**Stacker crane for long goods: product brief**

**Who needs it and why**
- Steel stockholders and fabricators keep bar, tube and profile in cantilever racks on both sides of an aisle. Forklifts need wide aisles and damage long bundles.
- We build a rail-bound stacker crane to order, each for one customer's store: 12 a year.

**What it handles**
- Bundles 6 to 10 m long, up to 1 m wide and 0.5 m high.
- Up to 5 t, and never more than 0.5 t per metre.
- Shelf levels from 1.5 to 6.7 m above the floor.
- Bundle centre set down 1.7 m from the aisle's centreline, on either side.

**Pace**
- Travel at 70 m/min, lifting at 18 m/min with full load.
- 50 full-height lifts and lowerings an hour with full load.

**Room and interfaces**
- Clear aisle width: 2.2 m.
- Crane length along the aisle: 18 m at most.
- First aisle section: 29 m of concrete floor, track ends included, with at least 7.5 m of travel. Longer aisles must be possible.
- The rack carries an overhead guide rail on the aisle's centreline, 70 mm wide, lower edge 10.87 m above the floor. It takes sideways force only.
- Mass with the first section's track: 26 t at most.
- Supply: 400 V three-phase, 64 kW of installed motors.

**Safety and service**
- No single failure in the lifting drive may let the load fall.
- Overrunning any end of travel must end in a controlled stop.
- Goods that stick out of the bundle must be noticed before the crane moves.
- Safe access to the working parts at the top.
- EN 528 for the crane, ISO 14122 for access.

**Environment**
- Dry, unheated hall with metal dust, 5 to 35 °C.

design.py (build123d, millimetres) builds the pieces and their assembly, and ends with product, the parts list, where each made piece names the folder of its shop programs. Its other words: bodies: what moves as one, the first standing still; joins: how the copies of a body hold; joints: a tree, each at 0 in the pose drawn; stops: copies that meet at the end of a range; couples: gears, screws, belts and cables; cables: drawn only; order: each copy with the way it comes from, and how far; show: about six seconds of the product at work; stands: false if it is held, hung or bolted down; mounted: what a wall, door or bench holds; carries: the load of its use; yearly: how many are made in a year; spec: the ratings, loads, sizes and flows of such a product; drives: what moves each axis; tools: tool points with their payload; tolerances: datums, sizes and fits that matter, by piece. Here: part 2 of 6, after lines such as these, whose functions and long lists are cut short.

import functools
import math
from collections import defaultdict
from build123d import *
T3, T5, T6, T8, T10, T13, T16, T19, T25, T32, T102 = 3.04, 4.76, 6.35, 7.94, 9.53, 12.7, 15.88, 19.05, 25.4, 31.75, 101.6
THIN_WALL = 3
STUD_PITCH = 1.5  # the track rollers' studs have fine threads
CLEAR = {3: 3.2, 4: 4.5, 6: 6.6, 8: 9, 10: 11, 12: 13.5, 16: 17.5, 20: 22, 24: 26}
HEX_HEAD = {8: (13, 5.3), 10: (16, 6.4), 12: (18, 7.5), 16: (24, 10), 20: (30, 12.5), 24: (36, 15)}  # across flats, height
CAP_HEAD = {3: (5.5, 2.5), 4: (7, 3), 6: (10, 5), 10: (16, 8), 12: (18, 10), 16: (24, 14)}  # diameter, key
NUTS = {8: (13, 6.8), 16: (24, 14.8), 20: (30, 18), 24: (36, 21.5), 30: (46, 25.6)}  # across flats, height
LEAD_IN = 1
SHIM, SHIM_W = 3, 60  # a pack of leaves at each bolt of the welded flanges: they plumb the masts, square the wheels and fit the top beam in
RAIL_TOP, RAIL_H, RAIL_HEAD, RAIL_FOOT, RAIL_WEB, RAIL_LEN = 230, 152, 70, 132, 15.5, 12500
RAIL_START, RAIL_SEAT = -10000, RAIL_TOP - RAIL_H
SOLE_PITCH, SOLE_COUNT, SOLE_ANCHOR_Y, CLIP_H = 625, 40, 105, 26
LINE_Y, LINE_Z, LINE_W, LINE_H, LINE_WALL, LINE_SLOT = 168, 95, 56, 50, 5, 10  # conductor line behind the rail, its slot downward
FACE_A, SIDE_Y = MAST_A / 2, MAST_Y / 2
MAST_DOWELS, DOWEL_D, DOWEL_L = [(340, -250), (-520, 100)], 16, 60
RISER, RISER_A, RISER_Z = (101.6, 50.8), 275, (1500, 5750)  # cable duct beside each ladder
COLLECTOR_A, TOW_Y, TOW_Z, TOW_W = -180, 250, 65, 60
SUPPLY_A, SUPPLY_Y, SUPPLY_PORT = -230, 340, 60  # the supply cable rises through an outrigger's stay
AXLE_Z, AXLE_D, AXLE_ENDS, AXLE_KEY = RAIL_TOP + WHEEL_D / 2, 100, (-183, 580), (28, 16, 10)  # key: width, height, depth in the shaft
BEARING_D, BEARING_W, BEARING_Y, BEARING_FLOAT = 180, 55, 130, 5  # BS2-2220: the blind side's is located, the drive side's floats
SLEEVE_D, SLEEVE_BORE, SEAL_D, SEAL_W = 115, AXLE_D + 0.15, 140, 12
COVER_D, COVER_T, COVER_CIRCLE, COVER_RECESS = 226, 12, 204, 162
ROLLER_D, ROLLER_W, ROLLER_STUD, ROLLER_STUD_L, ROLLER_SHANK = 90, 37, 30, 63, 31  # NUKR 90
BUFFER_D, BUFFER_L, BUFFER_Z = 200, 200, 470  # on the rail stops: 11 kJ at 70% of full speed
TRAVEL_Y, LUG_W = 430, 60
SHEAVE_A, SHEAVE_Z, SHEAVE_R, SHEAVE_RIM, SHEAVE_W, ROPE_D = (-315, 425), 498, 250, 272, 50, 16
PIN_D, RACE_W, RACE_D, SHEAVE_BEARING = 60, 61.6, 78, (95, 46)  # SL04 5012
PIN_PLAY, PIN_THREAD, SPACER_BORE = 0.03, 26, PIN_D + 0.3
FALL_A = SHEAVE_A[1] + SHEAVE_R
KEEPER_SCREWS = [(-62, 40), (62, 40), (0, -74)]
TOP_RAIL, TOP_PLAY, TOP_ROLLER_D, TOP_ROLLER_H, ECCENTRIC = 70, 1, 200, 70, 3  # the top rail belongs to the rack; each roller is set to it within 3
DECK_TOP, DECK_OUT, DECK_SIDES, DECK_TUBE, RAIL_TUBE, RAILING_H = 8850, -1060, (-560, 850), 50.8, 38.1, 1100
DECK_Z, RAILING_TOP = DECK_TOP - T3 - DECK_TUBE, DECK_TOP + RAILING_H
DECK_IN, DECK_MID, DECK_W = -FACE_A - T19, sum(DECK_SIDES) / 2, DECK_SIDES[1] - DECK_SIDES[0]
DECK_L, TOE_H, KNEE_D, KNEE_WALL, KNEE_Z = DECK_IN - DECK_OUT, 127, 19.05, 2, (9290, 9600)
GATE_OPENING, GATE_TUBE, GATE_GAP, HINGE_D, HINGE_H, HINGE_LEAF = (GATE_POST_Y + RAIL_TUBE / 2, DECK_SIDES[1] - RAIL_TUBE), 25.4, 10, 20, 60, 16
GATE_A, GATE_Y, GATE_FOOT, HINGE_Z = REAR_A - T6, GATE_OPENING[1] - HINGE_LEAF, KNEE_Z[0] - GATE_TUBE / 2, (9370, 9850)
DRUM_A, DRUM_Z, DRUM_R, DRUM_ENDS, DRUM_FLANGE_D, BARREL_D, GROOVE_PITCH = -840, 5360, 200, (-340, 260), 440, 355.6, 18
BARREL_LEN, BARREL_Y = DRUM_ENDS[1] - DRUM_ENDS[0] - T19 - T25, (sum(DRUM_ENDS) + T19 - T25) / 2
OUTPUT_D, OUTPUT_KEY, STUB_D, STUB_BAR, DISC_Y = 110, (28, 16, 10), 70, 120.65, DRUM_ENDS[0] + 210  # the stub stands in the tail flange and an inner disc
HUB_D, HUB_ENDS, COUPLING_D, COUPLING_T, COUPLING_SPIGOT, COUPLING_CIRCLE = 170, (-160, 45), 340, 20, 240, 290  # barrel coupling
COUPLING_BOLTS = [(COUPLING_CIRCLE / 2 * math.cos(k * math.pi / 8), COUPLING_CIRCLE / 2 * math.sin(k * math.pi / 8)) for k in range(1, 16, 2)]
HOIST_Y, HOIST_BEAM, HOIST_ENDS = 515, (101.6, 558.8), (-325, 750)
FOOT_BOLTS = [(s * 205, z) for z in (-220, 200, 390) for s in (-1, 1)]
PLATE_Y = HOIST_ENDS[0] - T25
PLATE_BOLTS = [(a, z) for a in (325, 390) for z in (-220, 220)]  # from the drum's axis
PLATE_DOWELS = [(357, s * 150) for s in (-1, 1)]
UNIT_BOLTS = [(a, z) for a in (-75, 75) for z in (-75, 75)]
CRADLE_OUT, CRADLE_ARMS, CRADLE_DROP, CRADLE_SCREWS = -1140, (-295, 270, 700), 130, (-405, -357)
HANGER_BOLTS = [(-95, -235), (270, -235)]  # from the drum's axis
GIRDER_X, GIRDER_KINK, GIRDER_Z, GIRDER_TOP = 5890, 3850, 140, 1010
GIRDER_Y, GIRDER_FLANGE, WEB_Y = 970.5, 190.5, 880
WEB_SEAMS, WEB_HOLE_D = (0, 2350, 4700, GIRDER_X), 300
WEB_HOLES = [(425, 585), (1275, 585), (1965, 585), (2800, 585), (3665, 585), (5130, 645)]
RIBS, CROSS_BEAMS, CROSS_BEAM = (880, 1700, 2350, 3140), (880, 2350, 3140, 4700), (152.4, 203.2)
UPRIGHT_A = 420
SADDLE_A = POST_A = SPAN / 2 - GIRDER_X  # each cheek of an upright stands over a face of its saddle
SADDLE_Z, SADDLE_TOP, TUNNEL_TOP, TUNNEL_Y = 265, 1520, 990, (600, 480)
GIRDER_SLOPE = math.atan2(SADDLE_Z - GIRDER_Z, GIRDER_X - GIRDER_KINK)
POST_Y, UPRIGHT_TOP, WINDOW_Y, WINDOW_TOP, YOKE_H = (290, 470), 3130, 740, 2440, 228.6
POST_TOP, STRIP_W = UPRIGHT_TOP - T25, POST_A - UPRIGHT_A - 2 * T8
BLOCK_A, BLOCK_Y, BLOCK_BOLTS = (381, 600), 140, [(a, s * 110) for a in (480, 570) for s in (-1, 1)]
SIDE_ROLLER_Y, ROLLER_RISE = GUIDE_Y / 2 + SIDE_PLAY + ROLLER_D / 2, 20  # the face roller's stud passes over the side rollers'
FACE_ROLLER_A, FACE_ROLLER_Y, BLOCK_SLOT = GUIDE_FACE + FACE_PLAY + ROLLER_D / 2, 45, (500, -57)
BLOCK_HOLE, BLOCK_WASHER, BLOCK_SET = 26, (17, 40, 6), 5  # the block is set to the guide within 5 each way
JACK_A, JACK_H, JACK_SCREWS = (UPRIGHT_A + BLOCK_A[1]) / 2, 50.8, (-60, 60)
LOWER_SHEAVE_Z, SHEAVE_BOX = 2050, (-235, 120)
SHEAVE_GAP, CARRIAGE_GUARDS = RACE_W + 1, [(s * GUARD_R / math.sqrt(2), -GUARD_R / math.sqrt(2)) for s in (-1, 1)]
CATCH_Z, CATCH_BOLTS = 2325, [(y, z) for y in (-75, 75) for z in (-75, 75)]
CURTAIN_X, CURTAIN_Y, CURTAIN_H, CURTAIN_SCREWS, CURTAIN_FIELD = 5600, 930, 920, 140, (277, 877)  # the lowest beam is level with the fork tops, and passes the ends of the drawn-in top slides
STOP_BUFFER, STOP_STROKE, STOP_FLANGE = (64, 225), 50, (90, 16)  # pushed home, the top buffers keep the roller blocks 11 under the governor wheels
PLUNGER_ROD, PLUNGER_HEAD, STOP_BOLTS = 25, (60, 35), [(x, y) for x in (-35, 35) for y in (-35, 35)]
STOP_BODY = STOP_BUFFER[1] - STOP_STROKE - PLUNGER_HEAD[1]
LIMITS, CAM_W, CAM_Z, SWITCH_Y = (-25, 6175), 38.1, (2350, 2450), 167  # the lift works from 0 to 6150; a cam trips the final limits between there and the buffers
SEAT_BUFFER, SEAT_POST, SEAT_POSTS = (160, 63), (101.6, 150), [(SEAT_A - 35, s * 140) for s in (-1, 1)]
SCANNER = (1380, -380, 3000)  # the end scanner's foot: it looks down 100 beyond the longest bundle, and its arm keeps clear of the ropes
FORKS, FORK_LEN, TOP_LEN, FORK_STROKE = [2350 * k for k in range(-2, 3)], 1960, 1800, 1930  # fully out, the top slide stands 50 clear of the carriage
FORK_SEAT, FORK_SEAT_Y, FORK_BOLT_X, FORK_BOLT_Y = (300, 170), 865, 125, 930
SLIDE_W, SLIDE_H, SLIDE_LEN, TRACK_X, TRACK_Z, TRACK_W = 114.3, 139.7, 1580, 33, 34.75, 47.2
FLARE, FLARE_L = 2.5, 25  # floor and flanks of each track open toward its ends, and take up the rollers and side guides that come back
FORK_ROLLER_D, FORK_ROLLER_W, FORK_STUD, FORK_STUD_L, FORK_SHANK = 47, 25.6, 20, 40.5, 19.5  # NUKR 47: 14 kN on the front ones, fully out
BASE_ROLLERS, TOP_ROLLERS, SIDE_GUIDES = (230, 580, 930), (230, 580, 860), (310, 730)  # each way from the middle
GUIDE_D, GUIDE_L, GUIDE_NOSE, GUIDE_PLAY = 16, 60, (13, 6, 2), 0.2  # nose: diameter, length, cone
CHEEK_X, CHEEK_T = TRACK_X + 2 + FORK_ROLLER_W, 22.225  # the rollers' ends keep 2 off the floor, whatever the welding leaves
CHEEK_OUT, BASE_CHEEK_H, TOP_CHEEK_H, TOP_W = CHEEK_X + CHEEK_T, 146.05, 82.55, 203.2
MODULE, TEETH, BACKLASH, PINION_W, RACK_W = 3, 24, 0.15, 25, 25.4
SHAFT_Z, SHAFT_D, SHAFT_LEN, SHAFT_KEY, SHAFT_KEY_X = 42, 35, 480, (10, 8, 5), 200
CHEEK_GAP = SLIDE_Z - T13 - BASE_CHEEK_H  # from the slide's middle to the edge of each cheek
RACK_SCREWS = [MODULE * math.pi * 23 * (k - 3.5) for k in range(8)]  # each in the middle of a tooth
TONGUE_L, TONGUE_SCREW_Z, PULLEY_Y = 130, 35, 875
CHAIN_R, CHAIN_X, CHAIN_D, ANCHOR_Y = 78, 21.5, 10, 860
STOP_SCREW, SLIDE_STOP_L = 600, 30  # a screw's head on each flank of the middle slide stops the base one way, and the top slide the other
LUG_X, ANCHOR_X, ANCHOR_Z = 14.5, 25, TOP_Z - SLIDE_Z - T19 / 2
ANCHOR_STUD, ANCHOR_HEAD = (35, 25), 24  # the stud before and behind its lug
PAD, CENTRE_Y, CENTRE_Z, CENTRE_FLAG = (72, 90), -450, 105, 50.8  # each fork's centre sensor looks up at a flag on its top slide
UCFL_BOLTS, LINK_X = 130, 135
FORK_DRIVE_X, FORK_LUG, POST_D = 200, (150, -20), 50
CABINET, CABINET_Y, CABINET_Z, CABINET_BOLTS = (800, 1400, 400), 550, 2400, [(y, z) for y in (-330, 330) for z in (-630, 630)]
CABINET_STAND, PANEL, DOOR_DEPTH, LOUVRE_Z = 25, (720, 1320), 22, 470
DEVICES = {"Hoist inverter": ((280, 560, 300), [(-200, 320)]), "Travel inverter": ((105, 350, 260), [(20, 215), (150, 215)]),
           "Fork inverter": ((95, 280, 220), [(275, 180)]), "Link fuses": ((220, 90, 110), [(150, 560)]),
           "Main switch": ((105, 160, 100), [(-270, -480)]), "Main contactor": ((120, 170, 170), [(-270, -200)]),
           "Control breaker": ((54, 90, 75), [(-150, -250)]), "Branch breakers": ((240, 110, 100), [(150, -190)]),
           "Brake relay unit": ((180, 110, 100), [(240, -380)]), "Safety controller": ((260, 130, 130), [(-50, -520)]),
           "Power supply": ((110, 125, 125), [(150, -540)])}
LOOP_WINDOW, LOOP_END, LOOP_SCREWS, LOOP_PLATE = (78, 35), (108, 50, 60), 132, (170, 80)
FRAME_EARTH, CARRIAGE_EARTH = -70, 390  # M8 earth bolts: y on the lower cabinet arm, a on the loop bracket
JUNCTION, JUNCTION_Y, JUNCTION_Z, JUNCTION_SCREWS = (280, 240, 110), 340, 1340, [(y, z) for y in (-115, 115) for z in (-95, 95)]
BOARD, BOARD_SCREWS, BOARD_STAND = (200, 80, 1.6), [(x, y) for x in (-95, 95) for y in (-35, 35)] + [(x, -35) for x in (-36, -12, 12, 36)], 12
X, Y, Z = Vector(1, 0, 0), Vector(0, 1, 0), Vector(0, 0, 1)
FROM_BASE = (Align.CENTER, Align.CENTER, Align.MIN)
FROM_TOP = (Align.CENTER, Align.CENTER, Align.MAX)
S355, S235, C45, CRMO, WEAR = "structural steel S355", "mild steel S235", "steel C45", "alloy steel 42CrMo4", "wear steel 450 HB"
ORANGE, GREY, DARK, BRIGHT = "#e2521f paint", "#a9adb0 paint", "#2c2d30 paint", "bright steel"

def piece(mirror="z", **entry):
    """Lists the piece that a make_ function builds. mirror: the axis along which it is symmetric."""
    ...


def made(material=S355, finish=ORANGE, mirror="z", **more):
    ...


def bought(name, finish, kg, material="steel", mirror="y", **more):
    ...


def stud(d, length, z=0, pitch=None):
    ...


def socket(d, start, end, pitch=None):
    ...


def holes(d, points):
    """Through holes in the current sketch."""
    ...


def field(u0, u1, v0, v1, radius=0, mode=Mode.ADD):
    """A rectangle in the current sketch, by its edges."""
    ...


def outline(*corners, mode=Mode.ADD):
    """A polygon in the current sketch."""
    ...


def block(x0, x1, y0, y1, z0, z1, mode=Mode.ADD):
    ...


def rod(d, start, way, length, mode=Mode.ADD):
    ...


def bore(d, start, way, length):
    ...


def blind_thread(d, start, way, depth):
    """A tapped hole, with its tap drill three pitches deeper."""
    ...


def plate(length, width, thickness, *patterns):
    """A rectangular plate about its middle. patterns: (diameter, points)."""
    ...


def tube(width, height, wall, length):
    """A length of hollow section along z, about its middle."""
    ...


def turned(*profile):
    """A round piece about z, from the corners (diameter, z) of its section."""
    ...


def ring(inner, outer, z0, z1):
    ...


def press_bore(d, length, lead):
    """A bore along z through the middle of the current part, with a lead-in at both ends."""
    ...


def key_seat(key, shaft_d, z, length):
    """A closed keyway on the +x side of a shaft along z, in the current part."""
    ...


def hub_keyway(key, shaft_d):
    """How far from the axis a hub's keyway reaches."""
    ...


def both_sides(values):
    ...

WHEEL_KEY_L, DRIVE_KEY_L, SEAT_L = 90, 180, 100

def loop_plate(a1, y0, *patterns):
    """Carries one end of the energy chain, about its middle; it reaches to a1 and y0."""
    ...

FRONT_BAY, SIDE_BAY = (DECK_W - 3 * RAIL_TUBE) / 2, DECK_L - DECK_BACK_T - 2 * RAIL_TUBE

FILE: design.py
@made(S235)
def make_railing_post():
    return tube(RAIL_TUBE, RAIL_TUBE, THIN_WALL, RAILING_H - RAIL_TUBE)


@made(S235)
def make_front_handrail():
    return tube(RAIL_TUBE, RAIL_TUBE, THIN_WALL, DECK_W)


@made(S235)
def make_side_handrail():
    return tube(RAIL_TUBE, RAIL_TUBE, THIN_WALL, SIDE_BAY + RAIL_TUBE)


@made(S235)
def make_front_knee_rail():
    return ring(KNEE_D - 2 * KNEE_WALL, KNEE_D, -FRONT_BAY / 2, FRONT_BAY / 2)


@made(S235)
def make_side_knee_rail():
    return ring(KNEE_D - 2 * KNEE_WALL, KNEE_D, -SIDE_BAY / 2, SIDE_BAY / 2)


RETURN_BAY = -GATE_OPENING[0] - DECK_SIDES[0] - RAIL_TUBE
GATE_REACH = GATE_Y - GATE_OPENING[0] - GATE_GAP  # from the hinges to the free edge
GATE_BAY = GATE_REACH - HINGE_LEAF - 2 * GATE_TUBE


@made(S235)
def make_gate_post():
    return tube(RAIL_TUBE, RAIL_TUBE, THIN_WALL, RAILING_H)


@made(S235)
def make_return_handrail():
    return tube(RAIL_TUBE, RAIL_TUBE, THIN_WALL, RETURN_BAY)


@made(S235)
def make_return_knee_rail():
    return ring(KNEE_D - 2 * KNEE_WALL, KNEE_D, -RETURN_BAY / 2, RETURN_BAY / 2)


@made(S235)
def make_gate_stile():
    return tube(GATE_TUBE, GATE_TUBE, THIN_WALL, RAILING_TOP - GATE_FOOT)


@made(S235)
def make_gate_rail():
    return tube(GATE_TUBE, GATE_TUBE, THIN_WALL, GATE_BAY)


@made(S235)
def make_gate_stop():  # the gate opens only toward the platform
    return plate(GATE_GAP + GATE_TUBE, 80, T6)


# ---- Hoist ----

CRADLE_THREADS = [(a + FACE_A + HOIST_BEAM[0] / 2, -HOIST_BEAM[1] / 2, sum(HOIST_ENDS) / 2 - y) for a in CRADLE_SCREWS for y in CRADLE_ARMS]


@made()
def make_hoist_beam():
    with BuildPart() as beam:
        add(tube(*HOIST_BEAM, T10, HOIST_ENDS[1] - HOIST_ENDS[0]))
        for spot in CRADLE_THREADS:
            bore(10, spot, Y, T10)
    return beam.part


@made()
def make_gearbox_pad():
    with BuildPart() as pad:
        with BuildSketch():
            field(-235, 235, -270, 430)
            holes(24, FOOT_BOLTS)
        extrude(amount=T32 / 2, both=True)
    return pad.part


@made()
def make_hoist_beam_end():
    with BuildPart() as end:
        with BuildSketch():
            field(PLATE_BOLTS[0][0] - 40, -FACE_A - DRUM_A, -HOIST_BEAM[1] / 2, HOIST_BEAM[1] / 2)
            holes(20, PLATE_BOLTS)
            holes(DOWEL_D, PLATE_DOWELS)
        extrude(amount=T25 / 2, both=True)
    return end.part


@made()
def make_drum_plate():
    with BuildPart() as side:
        with BuildSketch() as face:
            field(-245, 470, -265, 265)
            fillet(face.vertices().group_by(Axis.X)[0].sort_by(Axis.Y)[-1], 245)
            fillet(face.vertices().group_by(Axis.Y)[0].sort_by(Axis.X)[0], 110)
            holes(2 * STUB_D, [(0, 0)])
            holes(10, HANGER_BOLTS)
            holes(CLEAR[20], PLATE_BOLTS)
            holes(DOWEL_D, PLATE_DOWELS)
            holes(20, UNIT_BOLTS)
        extrude(amount=T25 / 2, both=True)
    return side.part


@made(S355, DARK)
def make_drum_barrel():
    return ring(BARREL_D - 2 * T13, BARREL_D, -BARREL_LEN / 2, BARREL_LEN / 2)


def drum_disc(d, thickness, *patterns):
    with BuildPart() as disc:
        with BuildSketch():
            Circle(d / 2)
            for size, points in patterns:
                holes(size, points)
        extrude(amount=thickness / 2, both=True)
    return disc.part


STUB_HOLES = (STUB_BAR + 0.1, [(0, 0)]), (40, [(0, 115)])  # the second vents the barrel


@made(S355, DARK)
def make_drum_drive_flange():
    return drum_disc(DRUM_FLANGE_D, T25, (COUPLING_SPIGOT, [(0, 0)]), (20, COUPLING_BOLTS))


@made(S355, DARK)
def make_drum_tail_flange():
    return drum_disc(DRUM_FLANGE_D, T19, *STUB_HOLES)


@made(S355, DARK)
def make_drum_inner_disc():  # dressed to the tube's bore
    return drum_disc(BARREL_D - 2 * T13 - 0.1, T19, *STUB_HOLES)


STUB_SHOULDER = DRUM_ENDS[0] - PLATE_Y + T25 + 4
STUB_SECTION = [(STUB_D - 4, STUB_SHOULDER + 70), (STUB_D - 0.01, STUB_SHOULDER + 68), (STUB_D - 0.01, STUB_SHOULDER), (STUB_D + 12, STUB_SHOULDER), (STUB_D + 12, 20),
                (STUB_BAR, 20), (STUB_BAR, DRUM_ENDS[0] - DISC_Y - 25)]


@made(S355, GREY, "y")
def make_drum_stub():
    return turned((0, STUB_SECTION[0][1]), *STUB_SECTION, (0, STUB_SECTION[-1][1]))


CRADLE_SIDES, CRADLE_L = (PLATE_Y - T25, CRADLE_ARMS[-1] + RAIL_TUBE / 2), -FACE_A - 5 - CRADLE_OUT - RAIL_TUBE
CRADLE_W, CRADLE_ROOF = CRADLE_SIDES[1] - CRADLE_SIDES[0], DRUM_Z - HOIST_BEAM[1] / 2
CRADLE_FOOT, SIDE_RAIL_L = CRADLE_ROOF - 2 * RAIL_TUBE - CRADLE_DROP, DRUM_A + HANGER_BOLTS[1][0] - CRADLE_OUT - RAIL_TUBE / 2


@made(S235, GREY)
def make_cradle_rail():
    return tube(RAIL_TUBE, RAIL_TUBE, THIN_WALL, CRADLE_W)


@made(S235, GREY)
def make_cradle_arm():
    middle = CRADLE_OUT + RAIL_TUBE + CRADLE_L / 2
    return plate(CRADLE_L, RAIL_TUBE, T13, (CLEAR[10], [(a - middle, 0) for a in CRADLE_SCREWS]))


@made(S235, GREY)
def make_cradle_post():
    return tube(RAIL_TUBE, RAIL_TUBE, THIN_WALL, CRADLE_DROP)


@made(S235, GREY)
def make_cradle_side_rail():
    return tube(RAIL_TUBE, RAIL_TUBE, THIN_WALL, SIDE_RAIL_L)


@made(S235, GREY)
def make_cradle_hanger():
    with BuildPart() as hanger:
        with BuildSketch():
            field(-RAIL_TUBE / 2, RAIL_TUBE / 2, CRADLE_FOOT - DRUM_Z - HANGER_BOLTS[0][1], 20)
            holes(CLEAR[10], [(0, 0)])
        extrude(amount=T6 / 2, both=True)
    return hanger.part


@made(S235, DARK)
def make_drip_tray():  # a flat sheet under the drum
    return plate(600, CRADLE_W, T3)


# ---- Carriage ----

def web_foot(x):
    """Height of the web's lower edge."""
    return GIRDER_Z + T16 + max(x - GIRDER_KINK, 0) * math.tan(GIRDER_SLOPE)


WEB_TOP = GIRDER_TOP - T16


def web_panel(number):
    """One of the three butt-welded panels of half a web; the seams lie behind ribs."""
    x0, x1 = WEB_SEAMS[number:number + 2]
    stations = [x0, *([GIRDER_KINK] if x0 < GIRDER_KINK < x1 else []), x1]
    with BuildPart() as web:
        with BuildSketch():
            outline(*[(x - x0, web_foot(x) - WEB_TOP) for x in stations], (x1 - x0, 0), (0, 0))
            holes(WEB_HOLE_D, [(x - x0, z - WEB_TOP) for x, z in WEB_HOLES if x0 < x < x1])
        extrude(amount=T8 / 2, both=True)
    return web.part


@made()
def make_middle_web():
    return web_panel(0)


@made()
def make_quarter_web():
    return web_panel(1)


@made()
def make_end_web():
    return web_panel(2)


@made()
def make_top_flange():
    row = CURTAIN_Y - GIRDER_Y + GIRDER_FLANGE / 2
    seats = [(x + s * FORK_BOLT_X - GIRDER_X / 2, row) for x in FORKS for s in (-1, 1) if x + s * FORK_BOLT_X > 0]
    return plate(GIRDER_X, GIRDER_FLANGE, T16, (16, seats), (10, [(CURTAIN_X + s * CURTAIN_SCREWS / 2 - GIRDER_X / 2, row) for s in (-1, 1)]))


@made()
def make_bottom_flange():
    return plate(GIRDER_KINK, GIRDER_FLANGE, T16)


RAKED_LEN = (GIRDER_X - GIRDER_KINK) / math.cos(GIRDER_SLOPE) - T16 * math.tan(GIRDER_SLOPE)
RIB_W = GIRDER_Y - WEB_Y - T8 / 2


@made()
def make_raked_flange():
    return plate(RAKED_LEN, GIRDER_FLANGE, T16)


@made()
def make_girder_rib():
    return plate(RIB_W, WEB_TOP - web_foot(0), T8)


@made()
def make_end_rib():
    return plate(RIB_W, WEB_TOP - web_foot(FORKS[-1] + T8), T8)


@made()
def make_cross_beam():
    return tube(*CROSS_BEAM, T5, 2 * WEB_Y - T8)


@made()
def make_saddle_face():
    top, roof = SADDLE_TOP - T13 - SADDLE_Z, TUNNEL_TOP - SADDLE_Z
    half = (TUNNEL_Y[1], roof), (TUNNEL_Y[0], 0), (GIRDER_Y, 0), (GIRDER_Y, top)
    with BuildPart() as face:
        with BuildSketch():
            outline(*half, *[(-y, z) for y, z in half[::-1]])
        extrude(amount=T8 / 2, both=True)
    return face.part


@made()
def make_saddle_side():
    with BuildPart() as side:
        with BuildSketch():
            corners = (UPRIGHT_A, SADDLE_Z), (935, SADDLE_Z), (935, 1180), (770, SADDLE_TOP), (UPRIGHT_A, SADDLE_TOP)
            outline(*[(a - UPRIGHT_A, z - SADDLE_Z) for a, z in corners])
            holes(260, [(690 - UPRIGHT_A, 600 - SADDLE_Z)])
        extrude(amount=T10 / 2, both=True)
    return side.part


SADDLE_GAP, SADDLE_DRAIN = SADDLE_A - UPRIGHT_A - 2 * T8, 40
LINER_LEN = math.hypot(TUNNEL_Y[0] - TUNNEL_Y[1], TUNNEL_TOP - SADDLE_Z)


@made()
def make_saddle_top():
    return plate(SADDLE_A - UPRIGHT_A, 2 * GIRDER_Y, T13, (SADDLE_DRAIN, [(0, y) for y in both_sides((380, 840))]))


@made()
def make_tunnel_roof():
    return plate(SADDLE_GAP, 2 * TUNNEL_Y[1], T25)


@made()
def make_tunnel_liner():
    return plate(SADDLE_GAP, LINER_LEN, T8)


LEG_FLOOR_Z, LINER_LEAN = SADDLE_Z + T16 - T8, math.atan2(TUNNEL_Y[0] - TUNNEL_Y[1], TUNNEL_TOP - SADDLE_Z)
LEG_FLOOR_W = GIRDER_Y - TUNNEL_Y[0] - T8 / math.cos(LINER_LEAN) + (LEG_FLOOR_Z - SADDLE_Z) * math.tan(LINER_LEAN)


@made()
def make_leg_floor():  # it closes a leg of the saddle, in line with the girder's lower flange
    return plate(SADDLE_GAP, LEG_FLOOR_W, T8, (SADDLE_DRAIN, [(0, 0)]))


@made()
def make_upright_cheek():
    with BuildPart() as cheek:
        with BuildSketch():
            top = POST_TOP - SADDLE_TOP
            outline((POST_Y[0], 0), (POST_Y[1], 0), (POST_Y[1], WINDOW_TOP - SADDLE_TOP), (WINDOW_Y, 0), (GIRDER_Y, 0), (POST_Y[1], top), (POST_Y[0], top))
        extrude(amount=T8 / 2, both=True)
    return cheek.part


BRACE_OUT = (GIRDER_Y, SADDLE_TOP), (POST_Y[1], POST_TOP)
BRACE_IN = (WINDOW_Y, SADDLE_TOP), (POST_Y[1], WINDOW_TOP)
BRACE_LEAN = math.atan2(GIRDER_Y - POST_Y[1], POST_TOP - SADDLE_TOP)


@made()
def make_post_strip():
    return plate(STRIP_W, POST_TOP - SADDLE_TOP, T8)


@made()
def make_window_strip():
    return plate(STRIP_W, WINDOW_TOP - SADDLE_TOP, T8)


@made()
def make_outer_brace_strip():
    return plate(STRIP_W, math.dist(*BRACE_OUT) - 2 * T8 * math.tan(BRACE_LEAN), T8)


@made()
def make_inner_brace_strip():
    return plate(STRIP_W, math.dist(*BRACE_IN), T8)


@made()
def make_yoke():
    return tube(YOKE_H, YOKE_H, T6, 2 * POST_Y[0])


def block_seat(half_width):
    """A plate under a roller block, notched for the face roller."""
    middle = (UPRIGHT_A + POST_A) / 2
    with BuildPart() as seat:
        with BuildSketch():
            Rectangle(POST_A - UPRIGHT_A, 2 * half_width)
            field(UPRIGHT_A - 30 - middle, BLOCK_SLOT[0] - middle, -5, FACE_ROLLER_Y + 10, 8, Mode.SUBTRACT)
            holes(16, [(a - middle, y) for a, y in BLOCK_BOLTS])
        extrude(amount=T25 / 2, both=True)
    return seat.part


@made()
def make_upright_cap():
    return block_seat(POST_Y[1])


@made()
def make_block_seat():
    return block_seat(BLOCK_Y + 40)


@made()
def make_block_stop():  # its two screws set the roller block across the guide, and hold it there
    return plate(BLOCK_A[1] - UPRIGHT_A, JACK_H, T25, (16, [(a, 0) for a in JACK_SCREWS]))


CATCH_SLOT = (CLEAR[16] + 2 * BLOCK_SET, CLEAR[16])  # the safety gear is centred on the guide once the roller blocks are set; a fall bears on the slots' flanks
CATCH_PLATE, CATCH_CLAMPS = (-375, 155), [(y, z) for y in (-240, 240) for z in (-320, -40)]  # small holes hold it down for milling


@made()
def make_catch_plate():
    with BuildPart() as catch:
        with BuildSketch():
            field(-POST_Y[0], POST_Y[0], *CATCH_PLATE)
            with Locations(*CATCH_BOLTS):
                SlotOverall(*CATCH_SLOT, mode=Mode.SUBTRACT)
            holes(CLEAR[6], CATCH_CLAMPS)
        extrude(amount=T19 / 2, both=True)
    return catch.part


def sheave_plate(half_width, *patterns):
    with BuildPart() as wall:
        with BuildSketch():
            field(-half_width, half_width, *SHEAVE_BOX)
            holes(PIN_D, [(0, 0)])
            for d, points in patterns:
                holes(d, points)
        extrude(amount=T19 / 2, both=True)
    return wall.part


@made()
def make_rear_sheave_plate():  # small holes hold it down for boring
    return sheave_plate(POST_Y[0], (CLEAR[6], KEEPER_SCREWS))


@made()
def make_front_sheave_plate():
    return sheave_plate(POST_Y[0] + 50, (12, KEEPER_SCREWS + CARRIAGE_GUARDS))


PACKER_W = FALL_A + SHEAVE_GAP / 2 - POST_A


@made()
def make_sheave_packer():
    return plate(PACKER_W, SHEAVE_BOX[1] - SHEAVE_BOX[0], T19)


KEY_HOLE = 32  # drills, tap and hexagon key reach the face roller through the other jaw
ROLLER_SEATS = [*[((BLOCK_A[0], s * SIDE_ROLLER_Y, -ROLLER_RISE), X) for s in (-1, 1)], ((FACE_ROLLER_A, FACE_ROLLER_Y, ROLLER_RISE), Y)]


@made(S355, DARK)
def make_roller_block():  # turned over at the far end
    with BuildPart() as holder:
        with BuildSketch():
            field(*BLOCK_A, -BLOCK_Y, BLOCK_Y)
            field(BLOCK_A[0] - 30, *BLOCK_SLOT, FACE_ROLLER_Y, 8, Mode.SUBTRACT)
            holes(BLOCK_HOLE, BLOCK_BOLTS)
        extrude(amount=T102 / 2, both=True)
        bore(KEY_HOLE, (FACE_ROLLER_A, -BLOCK_Y, ROLLER_RISE), Y, BLOCK_Y)
        for start, way in ROLLER_SEATS:  # drilled for the stud's shank, tapped behind that
            blind_thread(ROLLER_STUD, start, way, ROLLER_STUD_L + 3)
    return holder.part


@made()
def make_loop_bracket():
    return loop_plate(UPRIGHT_A - RISER_A, -LOOP_PLATE[1] / 2, (8, [(CARRIAGE_EARTH - RISER_A, 0)]))


@made()
def make_limit_cam():
    return plate(CAM_W, CAM_Z[1] - CAM_Z[0], CAM_W)


@made()
def make_junction_pad():
    return plate(JUNCTION[0] - 10, JUNCTION[1] - 10, T8, (6, JUNCTION_SCREWS))


@made(S235)
def make_scanner_arm():
    return tube(RAIL_TUBE, RAIL_TUBE, THIN_WALL, SCANNER[0] - T8 - POST_A)


@made(mirror="y")
def make_torque_post():
    length = FORK_DRIVE_X - LUG_W / 4 - CROSS_BEAM[0] / 2
    with BuildPart() as post:
        add(turned((0, 0), (POST_D, 0), (POST_D, length - LEAD_IN), (POST_D - 2 * LEAD_IN, length), (0, length)))
        blind_thread(16, (0, 0, length), -Z, PIN_THREAD + 2)
    return post.part


# ---- Forks ----

@made(S355, DARK)
def make_fork_seat():
    return plate(*FORK_SEAT, T13, (CLEAR[16], [(s * FORK_BOLT_X, FORK_BOLT_Y - FORK_SEAT_Y) for s in (-1, 1)]))


def guide_threads(z):
    return [socket(GUIDE_D, (y, z, -CHEEK_T / 2), (y, z, CHEEK_T / 2)) for y in both_sides(SIDE_GUIDES)]


def fork_cheek(length, height, rollers, z, *patterns):
    """z: the height of its rollers and side guides, from its middle."""
    return plate(length, height, CHEEK_T, (FORK_STUD, [(y, z) for y in both_sides(rollers)]), (GUIDE_D, [(y, z) for y in both_sides(SIDE_GUIDES)]), *patterns)


BASE_ROW, TOP_ROW = CHEEK_GAP + BASE_CHEEK_H / 2 - TRACK_Z, TRACK_Z - CHEEK_GAP - TOP_CHEEK_H / 2


@made(S355, DARK, threads=guide_threads(BASE_ROW))
def make_base_cheek():
    shaft = SHAFT_Z - T13 - BASE_CHEEK_H / 2
    return fork_cheek(FORK_LEN, BASE_CHEEK_H, BASE_ROLLERS, BASE_ROW, (44, [(0, shaft)]), (12, [(s * UCFL_BOLTS / 2, shaft) for s in (-1, 1)]))


GUIDE_SLOT = 3.175
GUIDE_SECTION = [(GUIDE_NOSE[0] - 2 * GUIDE_NOSE[2], 0), (GUIDE_NOSE[0], GUIDE_NOSE[2]), (GUIDE_NOSE[0], GUIDE_NOSE[1]), (GUIDE_D, GUIDE_NOSE[1] + 1.5), (GUIDE_D, GUIDE_L)]


@made("phosphor bronze", "bronze", "y", threads=[stud(GUIDE_D, GUIDE_L - GUIDE_NOSE[1], GUIDE_L)])
def make_side_guide():  # set to the track's floor, and locked
    with BuildPart() as guide:
        add(turned((0, 0), *GUIDE_SECTION, (0, GUIDE_L)))
        block(-GUIDE_D / 2, GUIDE_D / 2, -GUIDE_SLOT / 2, GUIDE_SLOT / 2, GUIDE_L - 3, GUIDE_L, Mode.SUBTRACT)
    return guide.part


@made(S355, DARK)
def make_base_tie():
    return plate(2 * CHEEK_X, 45, T19)


@made(S355, DARK)
def make_chain_lug():
    return plate(CHEEK_X - LUG_X, T19, T19, (CLEAR[8], [(ANCHOR_X - (CHEEK_X + LUG_X) / 2, 0)]))


@made(S355, DARK)
def make_centre_flag():
    return plate(20, CENTRE_FLAG, T25)


@made(S355, DARK)
def make_slide_stop():
    return plate(CHEEK_T, SLIDE_STOP_L, T10)


@made(WEAR, "blackened steel", "y")
def make_middle_slide():  # the front rollers press on its tracks with 1020 MPa
    end = SLIDE_LEN / 2
    with BuildPart() as track:
        for y, flare in ((-end, FLARE), (FLARE_L - end, 0), (end - FLARE_L, 0), (end, FLARE)):
            with BuildSketch(Plane.XZ.offset(y)):
                field(TRACK_X - flare, SLIDE_W, -TRACK_W / 2 - flare, TRACK_W / 2 + flare)
        loft(ruled=True)
    with BuildPart() as slide:
        Box(SLIDE_W, SLIDE_LEN, SLIDE_H)
        with Locations(*[Location((0, 0, z), (0, 0, turn)) for z in (-TRACK_Z, TRACK_Z) for turn in (0, 180)]):
            add(track.part, mode=Mode.SUBTRACT)
        for y in RACK_SCREWS:
            blind_thread(6, (0, y, -SLIDE_H / 2), Z, 14)
        for s in (-1, 1):
            blind_thread(10, (s * SLIDE_W / 2, s * STOP_SCREW, 0), -s * X, 18)
            for z in (-TONGUE_SCREW_Z, TONGUE_SCREW_Z):
                blind_thread(10, (0, s * end, z), -s * Y, 22)
    return slide.part


def gap_outline(pressure=20):
    """Corners of one gap of the rack, about its middle on the pitch line."""
    half, slope = MODULE * math.pi / 4 + BACKLASH / 2, math.tan(math.radians(pressure))
    return [(s * (half - slope * z), z) for s, z in ((-1, -MODULE), (-1, 1.25 * MODULE), (1, 1.25 * MODULE), (1, -MODULE))]


RACK_GAPS, RACK_SINK, RACK_COUNTERSINK = 104, (16, 11), 13.5  # gaps on each side of the middle one, of which it ends in the last; diameter and depth of the holes that sink its screws
RACK_SEAT = RACK_SINK[1] - MODULE + (RACK_SINK[0] - RACK_COUNTERSINK) / 2 / math.tan(math.radians(59))  # the countersinks' rims, in the drill's point


@made(C45, "blackened steel", "y")
def make_fork_rack():
    end, back, root, (sink, depth) = MODULE * math.pi * RACK_GAPS, RACK_W - MODULE, 1.25 * MODULE, RACK_SINK
    neck = RACK_SEAT + (RACK_COUNTERSINK - CLEAR[6]) / 2
    screw_hole = turned((0, -MODULE), (sink, -MODULE), (sink, depth - MODULE), (RACK_COUNTERSINK, RACK_SEAT), (CLEAR[6], neck), (CLEAR[6], back), (0, back))
    with BuildPart() as rack:
        with BuildSketch(Plane.YZ):
            teeth = [(MODULE * math.pi * k + y, z) for k in range(-RACK_GAPS, RACK_GAPS + 1) for y, z in gap_outline()]
            outline((-end, back), (-end, root), *teeth[2:-2], (end, root), (end, back))
        extrude(amount=RACK_W / 2, both=True)
        with Locations(*[(0, y, 0) for y in RACK_SCREWS]):
            add(screw_hole, mode=Mode.SUBTRACT)
    return rack.part


PINION_SLOT = SHAFT_KEY[0] + 0.06, 0.5  # the keyway, D10, and the radius in its corners

@made(C45, "blackened steel")
def make_fork_pinion():
    pitch_r, pressure = MODULE * TEETH / 2, math.radians(20)
    base_r, tip_r, root_r = pitch_r * math.cos(pressure), pitch_r + MODULE, pitch_r - 1.25 * MODULE

    def flank(r, side, tooth):
        roll = math.acos(min(base_r / r, 1))
        half = (MODULE * math.pi / 2 - BACKLASH) / (2 * pitch_r) + math.tan(pressure) - pressure - math.tan(roll) + roll
        angle = 2 * math.pi * tooth / TEETH + side * half
        return r * math.cos(angle), r * math.sin(angle)

    radii = [base_r + (tip_r - base_r) * k / 4 for k in range(5)]
    with BuildPart() as pinion:
        with BuildSketch():
            with BuildLine():
                for k in range(TEETH):
                    for side in (-1, 1):
                        Line(flank(root_r, side, k), flank(base_r, side, k))
                        Spline([flank(r, side, k) for r in radii])
                    RadiusArc(flank(tip_r, -1, k), flank(tip_r, 1, k), -tip_r)
                    RadiusArc(flank(root_r, 1, k), flank(root_r, -1, k + 1), -root_r)
            make_face()
            field(0, hub_keyway(SHAFT_KEY, SHAFT_D), -PINION_SLOT[0] / 2, PINION_SLOT[0] / 2, PINION_SLOT[1], Mode.SUBTRACT)
        extrude(amount=PINION_W / 2, both=True)
        press_bore(SHAFT_D, PINION_W, LEAD_IN)
    return pinion.part


PINION_KEY_L, LINK_KEY_L, SEAT_HALF = 25, 63, 16
SHAFT_SECTION = [(SHAFT_D - 2 * LEAD_IN, SHAFT_LEN / 2), (SHAFT_D - 0.01, SHAFT_LEN / 2 - LEAD_IN), (SHAFT_D - 0.01, SEAT_HALF), (SHAFT_D + 0.06, SEAT_HALF)]  # one half


@made(CRMO, BRIGHT)
def make_fork_shaft():
    half = *SHAFT_SECTION[::-1], (0, SHAFT_LEN / 2)
    with BuildPart() as shaft:
        add(turned(*half, *[(d, -z) for d, z in half[::-1]]))
        for z, length in ((-SHAFT_KEY_X, LINK_KEY_L), (0, PINION_KEY_L), (SHAFT_KEY_X, LINK_KEY_L)):
            key_seat(SHAFT_KEY, SHAFT_D, z, length)
    return shaft.part


@made(S355, "blackened steel")
def make_pulley_tongue():  # it also backs the rack's end
    with BuildPart() as tongue:
        with BuildSketch():
            field(0, TONGUE_L, -SLIDE_H / 2, SLIDE_H / 2)
            holes(12, [(PULLEY_Y - SLIDE_LEN / 2, 0)])
        extrude(amount=T25 / 2, both=True)
        for s in (-1, 1):
            bore(CLEAR[10], (0, s * TONGUE_SCREW_Z, 0), X, TONGUE_L)
    return tongue.part


@made(S355, DARK)
def make_top_slide_plate():
    return plate(TOP_W, TOP_LEN, T13)


@made(S355, DARK, threads=guide_threads(TOP_ROW))
def make_top_cheek():
    return fork_cheek(TOP_LEN, TOP_CHEEK_H, TOP_ROLLERS, TOP_ROW)


# ---- Electrics that the maker makes ----

def device_screws(size, at=(0, 0)):
    return [(at[0], at[1] + s * (size[1] / 2 + 12)) for s in (-1, 1)]


@made(S235, "zinc steel")
def make_mounting_panel():
    threads = [spot for size, places in DEVICES.values() for at in places for spot in device_screws(size, at)]
    return plate(*PANEL, T6, (CLEAR[12], CABINET_BOLTS), (6, threads))


@made("FR4", "green plastic", "y")
def make_sensor_board():
    with BuildPart() as board:
        with BuildSketch():
            Rectangle(*BOARD[:2])
            holes(CLEAR[3], BOARD_SCREWS)
        extrude(amount=BOARD[2])
    return board.part


# ---- Standard parts ----

def hexagon(across_flats, z0, z1):
    """A chamfered hexagon in the current part."""
    corner = across_flats / math.sqrt(3)
    drop = 0.8 * (corner - across_flats / 2)
    with BuildPart(mode=Mode.PRIVATE) as head:
        with BuildSketch(Plane.XY.offset(z0)):
            RegularPolygon(corner, 6)
        extrude(amount=z1 - z0)
        add(turned((0, z0), (2.02 * corner, z0), (2.02 * corner, z1 - drop), (0.98 * across_flats, z1), (0, z1)), mode=Mode.INTERSECT)
    add(head.part)


@functools.cache
def make_bolt(d, length):
    with BuildPart() as bolt:
        Cylinder(d / 2, length, align=FROM_TOP)
        hexagon(HEX_HEAD[d][0], 0, HEX_HEAD[d][1])
    return bolt.part


@functools.cache
def make_screw(d, length):
    head, key = CAP_HEAD[d]
    with BuildPart() as screw:
        Cylinder(d / 2, length, align=FROM_TOP)
        Cylinder(head / 2, d, align=FROM_BASE)
        with BuildSketch(Plane.XY.offset(d)):
            RegularPolygon(key / 2, 6, major_radius=False)
        extrude(amount=-0.55 * d, mode=Mode.SUBTRACT)
    return screw.part


@functools.cache
def make_sunk_screw(d, length):
    head = 2.24 * d
    with BuildPart() as screw:
        add(turned((0, -length), (d, -length), (d, (d - head) / 2), (head, 0), (0, 0)))
        with BuildSketch():
            RegularPolygon(d / 3, 6, major_radius=False)
        extrude(amount=-0.35 * d, mode=Mode.SUBTRACT)
    return screw.part


def sunk(d, countersink):
    """How far a countersunk head lies under the countersink's rim."""
    return (countersink - 2.24 * d) / 2


@functools.cache
def make_set_screw(d, length):
    with BuildPart() as screw:
        add(turned((0, -length), (0.85 * d, -length), (d, 0.075 * d - length), (d, 0), (0, 0)))
        with BuildSketch():
            RegularPolygon(d / 4, 6, major_radius=False)
        extrude(amount=-0.3 * d, mode=Mode.SUBTRACT)
    return screw.part


def nut(d, height=None):
    with BuildPart() as part:
        hexagon(NUTS[d][0], 0, height or NUTS[d][1])
        Hole(d / 2)
    return part.part


@piece("y", bought="ISO4032 M24", finish="blackened steel")
def make_nut():
    return nut(24)


@piece("y", bought="ISO4032 M20", finish="blackened steel")
def make_clip_nut():
    return nut(20)


@piece("y", bought="ISO4035 M24", finish="blackened steel")
def make_lock_nut():
    return nut(24, 12)


@piece("y", bought=f"ISO4035 M{GUIDE_D}", finish="zinc steel")
def make_guide_nut():
    return nut(GUIDE_D, 8)


@piece("y", bought="ISO4032 M8", finish="zinc steel")
def make_anchor_nut():
    return nut(8)


def fine_nut(d, height, kg):
    return bought(f"prevailing torque hexagon nut M{d} x {STUD_PITCH}", "zinc steel", kg, threads=[socket(d, (0, 0, 0), (0, 0, height), STUD_PITCH)])


@fine_nut(ROLLER_STUD, NUTS[ROLLER_STUD][1], 0.23)
def make_guide_roller_nut():
    return nut(ROLLER_STUD)


FORK_NUT_H = 15


@fine_nut(FORK_STUD, FORK_NUT_H, 0.055)
def make_fork_roller_nut():
    return nut(FORK_STUD, FORK_NUT_H)


@bought(f"slotted shim pack {SHIM_W} x {SHIM_W}, steel leaves of 0.1 to 1", "steel", 0.06)
def make_shim():
    with BuildPart() as shim:
        with BuildSketch():
            Rectangle(SHIM_W, SHIM_W)
            field(-CLEAR[24] / 2, SHIM_W, -CLEAR[24] / 2, CLEAR[24] / 2, 12, Mode.SUBTRACT)
        extrude(amount=SHIM)
    return shim.part


@bought("heavy washer DIN 7349, 17 x 40 x 6", "zinc steel", 0.05)
def make_block_washer():
    return ring(*BLOCK_WASHER[:2], 0, BLOCK_WASHER[2])


@piece("y", bought=f"ISO2338 {DOWEL_D}x{DOWEL_L}")
def make_dowel():
    return turned((0, 0), (DOWEL_D - 1, 0), (DOWEL_D, 1.6), (DOWEL_D, DOWEL_L - 1.6), (DOWEL_D - 1, DOWEL_L), (0, DOWEL_L))


def parallel_key(key, length):
    """Lies along x, on z = 0."""
    with BuildPart() as part:
        with BuildSketch():
            SlotOverall(length, key[0])
        extrude(amount=key[1])
    return part.part


def key_entry(key, length):
    return bought(f"parallel key DIN6885 A {key[0]} x {key[1]} x {length}, steel C45", BRIGHT, key[0] * key[1] * length * 7.6e-6, C45)


@key_entry(AXLE_KEY, WHEEL_KEY_L)
def make_wheel_key():
    return parallel_key(AXLE_KEY, WHEEL_KEY_L)


@key_entry(AXLE_KEY, DRIVE_KEY_L)
def make_drive_key():  # for the travel gearboxes and the drum's coupling
    return parallel_key(AXLE_KEY, DRIVE_KEY_L)


@key_entry(SHAFT_KEY, PINION_KEY_L)
def make_pinion_key():
    return parallel_key(SHAFT_KEY, PINION_KEY_L)


@key_entry(SHAFT_KEY, LINK_KEY_L)
def make_link_key():
    return parallel_key(SHAFT_KEY, LINK_KEY_L)


# ---- Track ----

@bought("crane rail 50 kg/m, 12.5 m", "#3b3733 steel", 640)
def make_rail():
    foot, web, head = RAIL_FOOT / 2, RAIL_WEB / 2, RAIL_HEAD / 2
    half = (foot, 0), (foot, 10.5), (web, 27), (web, 110), (head, 119), (head, RAIL_H)
    with BuildPart() as rail:
        with BuildSketch(Plane.YZ) as section:
            outline(*half, *[(-y, z) for y, z in half[::-1]])
            fillet(section.vertices().group_by(Axis.Y)[-1], 13)
        extrude(amount=RAIL_LEN)
    return rail.part


ANCHOR_TOP = RAIL_SEAT + 55


@bought("rail sole plate on two M20 anchors with levelling nuts", "#4a4640 steel", 6.5, threads=[
    {**stud(20, 50), "from": [0, s * SOLE_ANCHOR_Y, ANCHOR_TOP], "to": [0, s * SOLE_ANCHOR_Y, RAIL_SEAT]} for s in (-1, 1)])
def make_sole_plate():  # grouted once the rail is levelled
    with BuildPart() as sole:
        block(-70, 70, -138, 138, RAIL_SEAT - 19, RAIL_SEAT)
        for s in (-1, 1):
            rod(20, (0, s * SOLE_ANCHOR_Y, 0), Z, ANCHOR_TOP)
            with BuildSketch(Plane((0, s * SOLE_ANCHOR_Y, RAIL_SEAT - 19))):
                RegularPolygon(17.3, 6)
            extrude(amount=-NUTS[20][1])
    return sole.part


@bought("rail clip for 50 kg/m rail and an M20 bolt", "#4a4640 steel", 0.8, mirror="x")
def make_rail_clip():
    with BuildPart() as clip:
        with BuildSketch(Plane.YZ):
            outline((66.05, 0), (130, 0), (130, CLIP_H), (45, CLIP_H), (45, 16.5), (66.05, 10.5))
        extrude(amount=30, both=True)
        bore(CLEAR[20], (0, SOLE_ANCHOR_Y, 0), Z, CLIP_H)
    return clip.part


@bought("enclosed conductor line, 4 poles, 400 V 200 A, 25 m, IP23, on floor brackets", "#3c4a40 plastic", 90, "PVC")
def make_conductor_line():
    with BuildPart() as line:
        with BuildSketch(Plane.YZ):
            field(-LINE_W / 2, LINE_W / 2, 0, LINE_H)
            field(LINE_WALL - LINE_W / 2, LINE_W / 2 - LINE_WALL, LINE_WALL, LINE_H - LINE_WALL, mode=Mode.SUBTRACT)
            field(-LINE_SLOT / 2, LINE_SLOT / 2, 0, LINE_WALL, mode=Mode.SUBTRACT)
        extrude(amount=2 * RAIL_LEN)
        with Locations(*[(SOLE_PITCH * k, -LINE_W / 2 - 8, LINE_H) for k in range(1, SOLE_COUNT, 2)]):
            Box(40, 16, LINE_Z + LINE_H, align=FROM_TOP)
    return line.part


TOW_LUG, TOW_HOLE, COLLECTOR_GLAND = 20, (TOW_Y - LINE_Y, TOW_Z - LINE_Z), (45, -35)  # the gland's end and height


@bought("current collector trolley, 4 poles, 400 V 160 A, with floating towing lug and cable gland", "#3a3d40 plastic", 4, "PA6", "x",
        threads=[socket(10, (TOW_LUG / 2, *TOW_HOLE), (-TOW_LUG / 2, *TOW_HOLE))])
def make_collector():  # it runs inside the line, and hangs out of its slot
    head, neck = LINE_W / 2 - LINE_WALL - 0.1, LINE_SLOT / 2 - 0.1
    with BuildPart() as collector:
        block(-90, 90, -head, head, LINE_WALL + 0.1, LINE_H - LINE_WALL - 0.1)
        block(-90, 90, -neck, neck, -10, LINE_WALL + 0.1)
        block(-90, 90, -20, 20, -60, -10)
        block(-TOW_LUG / 2, TOW_LUG / 2, 0, TOW_HOLE[0] + 20, -50, -10)
        rod(44, (COLLECTOR_A - SUPPLY_A, 0, COLLECTOR_GLAND[1]), Y, COLLECTOR_GLAND[0])
        bore(10, (-TOW_LUG / 2, *TOW_HOLE), X, TOW_LUG)
    return collector.part


# ---- Bearings, rollers, sheaves and buffers ----

def buffer(d, length, thread, stud_length):
    return turned((0, -stud_length), (thread, -stud_length), (thread, 0), (d, 0), (d, 0.85 * length), (0.85 * d, length), (0, length))


@bought(f"cellular polyurethane buffer {BUFFER_D} x {BUFFER_L}, 18 kJ, stud M16", "black rubber", 4.2, "rubber", threads=[stud(16, 24)])
def make_buffer():
    return buffer(BUFFER_D, BUFFER_L, 16, 24)


@bought("rubber buffer 160 x 63 on a steel plate, 1.6 kJ at 30 of stroke, stud M16", "black rubber", 2.4, "rubber", threads=[stud(16, 24)])
def make_seat_buffer():
    return buffer(*SEAT_BUFFER, 16, 24)


TOP_BUFFER_UNIT = f"hydraulic safety buffer {STOP_BUFFER[0]} x {STOP_BUFFER[1]} with rear flange and return spring, stroke {STOP_STROKE}, 3400 J at 0.33 m/s, 80 kN at most"


@bought(TOP_BUFFER_UNIT, "blackened steel", 3.1)
def make_top_buffer():  # the two stop carriage and hoist from full speed without the brake
    width, thickness = STOP_FLANGE
    with BuildPart() as body:
        with BuildSketch():
            Rectangle(width, width)
            holes(CLEAR[10], STOP_BOLTS)
        extrude(amount=thickness)
        rod(STOP_BUFFER[0], (0, 0, 0), Z, STOP_BODY)
        bore(PLUNGER_ROD, (0, 0, thickness), Z, STOP_BODY)
    return body.part


@bought(TOP_BUFFER_UNIT, BRIGHT, 1.1)
def make_buffer_plunger():  # at the end of its stroke the head bears on the body
    (head, height), tip, inner = PLUNGER_HEAD, STOP_BUFFER[1], STOP_BODY - STOP_STROKE
    return turned((0, inner), (PLUNGER_ROD, inner), (PLUNGER_ROD, tip - height), (head, tip - height), (head, tip - LEAD_IN), (head - 2 * LEAD_IN, tip), (0, tip))


WHEEL_BEARING = "sealed spherical roller bearing BS2-2220-2RS, 100 x 180 x 55, greased for life"


@bought(WHEEL_BEARING, BRIGHT, 2, "bearing steel 100Cr6")
def make_wheel_bearing_outer():
    return turned((158, 0), (BEARING_D, 0), (BEARING_D, BEARING_W), (158, BEARING_W), (158, BEARING_W - 4), (164, BEARING_W - 4), (164, 4), (158, 4))


@bought(WHEEL_BEARING, BRIGHT, 3.5, "bearing steel 100Cr6")
def make_wheel_bearing_inner():  # with its rollers and cage
    return turned((AXLE_D, 0), (SLEEVE_D, 0), (SLEEVE_D, 4.05), (163.9, 4.05), (163.9, BEARING_W - 4.05), (SLEEVE_D, BEARING_W - 4.05), (SLEEVE_D, BEARING_W), (AXLE_D, BEARING_W))


@bought(f"locating ring {BEARING_FLOAT} x {BEARING_D} for a bearing housing", BRIGHT, 0.15)
def make_locating_ring():
    return ring(COVER_RECESS + 6, BEARING_D - 0.2, 0, BEARING_FLOAT)


@bought("rotary shaft seal 115 x 140 x 12, type A, nbr", "black rubber", 0.09, "rubber NBR")
def make_boss_seal():
    return turned((SLEEVE_D, 0), (SEAL_D, 0), (SEAL_D, SEAL_W), (SEAL_D - 5, SEAL_W), (SEAL_D - 5, 3), (SLEEVE_D + 4, 3), (SLEEVE_D + 4, 9), (SLEEVE_D, 9))


def track_roller(d, width, thread, stud_length):
    """Stud, flange and the outer ring on its two rows of rollers, drawn as one solid although the ring turns."""
    with BuildPart() as roller:
        add(turned((0, -stud_length), (thread, -stud_length), (thread, 0), (0.55 * d, 0), (0.55 * d, 1), (d - 2, 1), (d, 2), (d, width - 2), (d - 2, width - 1),
                   (0.68 * d, width - 1), (0.6 * d, width - 1), (0.6 * d, width), (0, width)))
        with BuildSketch(Plane.XY.offset(width)):
            RegularPolygon(0.3 * thread, 6)
        extrude(amount=-8, mode=Mode.SUBTRACT)
    return roller.part


@bought("stud type track roller bearing NUKR 90, sealed", "blackened steel", 2, "bearing steel 100Cr6", threads=[stud(ROLLER_STUD, ROLLER_STUD_L - ROLLER_SHANK, -ROLLER_SHANK)])
def make_guide_roller():
    return track_roller(ROLLER_D, ROLLER_W, ROLLER_STUD, ROLLER_STUD_L)


@bought("stud type track roller bearing NUKR 47, sealed", BRIGHT, 0.38, "bearing steel 100Cr6", threads=[stud(FORK_STUD, FORK_STUD_L - FORK_SHANK, -FORK_SHANK, STUD_PITCH)])
def make_fork_roller():
    return track_roller(FORK_ROLLER_D, FORK_ROLLER_W, FORK_STUD, FORK_STUD_L)


@bought(f"polyurethane guide roller {TOP_ROLLER_D} x 60 on ball bearings, with eccentric bush for an M24 bolt", "black plastic", 7, mirror="y")
def make_top_roller():  # drawn as one solid although its tyre turns
    d, tyre = TOP_ROLLER_D, TOP_ROLLER_H - 9
    with BuildPart() as roller:
        hexagon(55, 0, TOP_ROLLER_H)
        with Locations((-ECCENTRIC, 0, 0)):
            add(turned((0, 0), (80, 0), (80, 1), (d - 4, 1), (d, 3), (d, tyre - 2), (d - 4, tyre), (0, tyre)))
        bore(24.5, (0, 0, 0), Z, TOP_ROLLER_H)
    return roller.part


@bought("rope sheave 500 for 16 mm rope, DIN 15062", DARK, 30, mirror="z")
def make_sheave():
    hub, rim, seat = SHEAVE_BEARING[1] / 2, SHEAVE_W / 2, SHEAVE_BEARING[0]
    half = (seat, hub), (150, hub), (170, 8), (430, 8), (470, rim), (2 * SHEAVE_RIM, rim), (2 * SHEAVE_RIM, rim - 6), (2 * SHEAVE_R, 8.6), (2 * SHEAVE_R - ROPE_D - 0.4, 4)
    return turned(*half, *[(d, -z) for d, z in half[::-1]])


SHEAVE_UNIT = "cylindrical roller bearing SL04 5012, sealed, 60 x 95 x 46, with distance rings"


@bought(SHEAVE_UNIT, BRIGHT, 0.7, "bearing steel 100Cr6", "z")
def make_sheave_bearing_outer():
    half = (SHEAVE_BEARING[0], SHEAVE_BEARING[1] / 2), (RACE_D + 1, SHEAVE_BEARING[1] / 2), (RACE_D + 1, 18), (86, 18)
    return turned(*half, *[(d, -z) for d, z in half[::-1]])


@bought(SHEAVE_UNIT, BRIGHT, 0.9, "bearing steel 100Cr6", "z")
def make_sheave_bearing_inner():
    half = (PIN_D, RACE_W / 2), (RACE_D, RACE_W / 2), (RACE_D, 17.95), (85.9, 17.95)
    return turned(*half, *[(d, -z) for d, z in half[::-1]])


DRUM_GRUB, FORK_GRUB, LINK_GRUB = 61, 39, 25  # where the set screws stand, from the unit's back or end
DRUM_UNIT = "flanged spherical roller bearing unit, shaft 70, bolts 150 apart"


@bought(DRUM_UNIT, DARK, 8.5, "cast iron")
def make_drum_bearing_housing():
    with BuildPart() as housing:
        with BuildSketch():
            Circle(126)
            holes(CLEAR[20], UNIT_BOLTS)
        extrude(amount=22)
        add(turned((0, 22), (156, 22), (146, 52), (0, 52)))
        add(turned((0, 0), (100, 0), (100, 12), (125, 12), (125, 44), (100, 44), (100, 52), (0, 52)), mode=Mode.SUBTRACT)
    return housing.part


@bought(DRUM_UNIT, BRIGHT, 2.6, "bearing steel 100Cr6", threads=[socket(12, (46, 0, DRUM_GRUB), (STUB_D / 2, 0, DRUM_GRUB))])
def make_drum_bearing_insert():
    with BuildPart() as insert:
        add(turned((STUB_D, 4), (92, 4), (92, 12.05), (124.9, 12.05), (124.9, 43.95), (92, 43.95), (92, 70), (STUB_D, 70)))
        bore(12, (0, 0, DRUM_GRUB), X, 46)
    return insert.part


FORK_UNIT = "two-bolt flange bearing, sealed, for a 35 shaft, with set screw"


@bought(FORK_UNIT, "green paint", 1.03, "cast iron")
def make_fork_bearing_housing():  # with the insert's outer ring
    with BuildPart() as housing:
        with BuildSketch():
            Circle(45)
            with Locations((-UCFL_BOLTS / 2, 0), (UCFL_BOLTS / 2, 0)):
                Circle(15.5)
            make_hull()
            holes(14, [(-UCFL_BOLTS / 2, 0), (UCFL_BOLTS / 2, 0)])
        extrude(amount=15)
        add(turned((0, 15), (86, 15), (82, 34), (0, 34)))
        add(turned((0, 0), (52, 0), (52, 11), (60, 11), (60, 27), (52, 27), (52, 34), (0, 34)), mode=Mode.SUBTRACT)
    return housing.part


@bought(FORK_UNIT, BRIGHT, 0.36, "bearing steel 100Cr6", threads=[socket(8, (23, 0, FORK_GRUB), (SHAFT_D / 2, 0, FORK_GRUB))])
def make_fork_bearing_inner():
    with BuildPart() as inner:
        add(turned((SHAFT_D, 1.5), (46, 1.5), (46, 11.05), (59.9, 11.05), (59.9, 26.95), (46, 26.95), (46, 45), (SHAFT_D, 45)))
        bore(8, (0, 0, FORK_GRUB), X, 23)
    return inner.part


PULLEY_UNIT, PULLEY_W = "leaf chain pulley 150 on a sealed ball bearing, bore 12", 17.6


@bought(PULLEY_UNIT, BRIGHT, 1.3, mirror="z")
def make_chain_pulley():
    root = 2 * CHAIN_R - CHAIN_D - 0.2
    half = (32, 4), (26, 4), (26, 7.5), (2 * CHAIN_R, 7.5), (2 * CHAIN_R, 5.6), (root, 5.6)
    return turned(*half, *[(d, -z) for d, z in half[::-1]])


@bought(PULLEY_UNIT, BRIGHT, 0.06, mirror="z")
def make_pulley_race():
    half = (12.1, PULLEY_W / 2), (22, PULLEY_W / 2), (22, 3.95), (31.9, 3.95)
    return turned(*half, *[(d, -z) for d, z in half[::-1]])


@bought("anchor bolt M8 for leaf chain LL0822", "blackened steel", 0.05, mirror="x", threads=[stud(8, sum(ANCHOR_STUD), ANCHOR_STUD[0])])
def make_chain_anchor():
    with BuildPart() as anchor:
        rod(8, (0, 0, ANCHOR_STUD[0]), -Z, sum(ANCHOR_STUD))
        block(-6, 6, -6, 6, ANCHOR_STUD[0], ANCHOR_STUD[0] + ANCHOR_HEAD)
    return anchor.part


LINK_LEN = FORKS[1] - FORKS[0] - 2 * LINK_X


@bought("line shaft with two flexible couplings and a drop-out middle tube, 800 N m, bores 35 keyed", "aluminium", 14, "aluminium",
        threads=[socket(8, (0, 39, z), (0, SHAFT_D / 2, z)) for z in both_sides([LINK_LEN / 2 - LINK_GRUB])])
def make_line_shaft():
    end, deep = LINK_LEN / 2, SHAFT_LEN / 2 - LINK_X + 2
    half = (0, end - deep), (SHAFT_D, end - deep), (SHAFT_D, end), (78, end), (78, end - 60), (70, end - 60), (70, end - 90), (78, end - 90), (78, end - 140), (60, end - 140)
    with BuildPart() as shaft:
        add(turned(*half, *[(d, -z) for d, z in half[::-1]]))
        for z0, z1 in ((end - deep, end), (-end, deep - end)):
            block(0, hub_keyway(SHAFT_KEY, SHAFT_D), -SHAFT_KEY[0] / 2, SHAFT_KEY[0] / 2, z0, z1, Mode.SUBTRACT)
        for z in both_sides([end - LINK_GRUB]):
            bore(8, (0, 0, z), Y, 39)
    return shaft.part


GROOVES = [12 + GROOVE_PITCH * k - BARREL_LEN / 2 for k in range(30)]
ROPE_STARTS, DEAD_TURNS = (GROOVES[12], GROOVES[25]), 2  # each rope winds toward -y, 9.9 turns more for the whole lift
SHELL_UNIT = "half of a split grooved drum sleeve, weld-on, 400 for 16 mm rope, pitch 18"


def drum_shell(clamps):
    """The seams between the halves take up the size of the tube. The helix is drawn as rings."""
    with BuildPart() as shell:
        with BuildSketch(Plane.XZ):
            field(BARREL_D / 2 + 0.05, DRUM_R - 3, -BARREL_LEN / 2, BARREL_LEN / 2)
            holes(ROPE_D + 1, [(DRUM_R + 0.3, z) for z in GROOVES])
        revolve(axis=Axis.Z, revolution_arc=178)
        for z in clamps:
            block(BARREL_D / 2 + 5, DRUM_R + 16, 0, 70, z - 9, z + 9)
    return shell.part


@bought(SHELL_UNIT + ", with two rope clamps", "#b8963e brass", 16.5, mirror="x")
def make_drum_sleeve():
    return drum_shell(ROPE_STARTS)


@bought(SHELL_UNIT, "#b8963e brass", 16, mirror="x")
def make_plain_drum_sleeve():
    return drum_shell(())


COUPLING_UNIT, CROWN = "barrel coupling 19 kN m, radial load 60 kN, bore 110 keyed, 1 degree and 3 mm each way", (200, -45, 5)  # the barrel rollers' diameter and ends
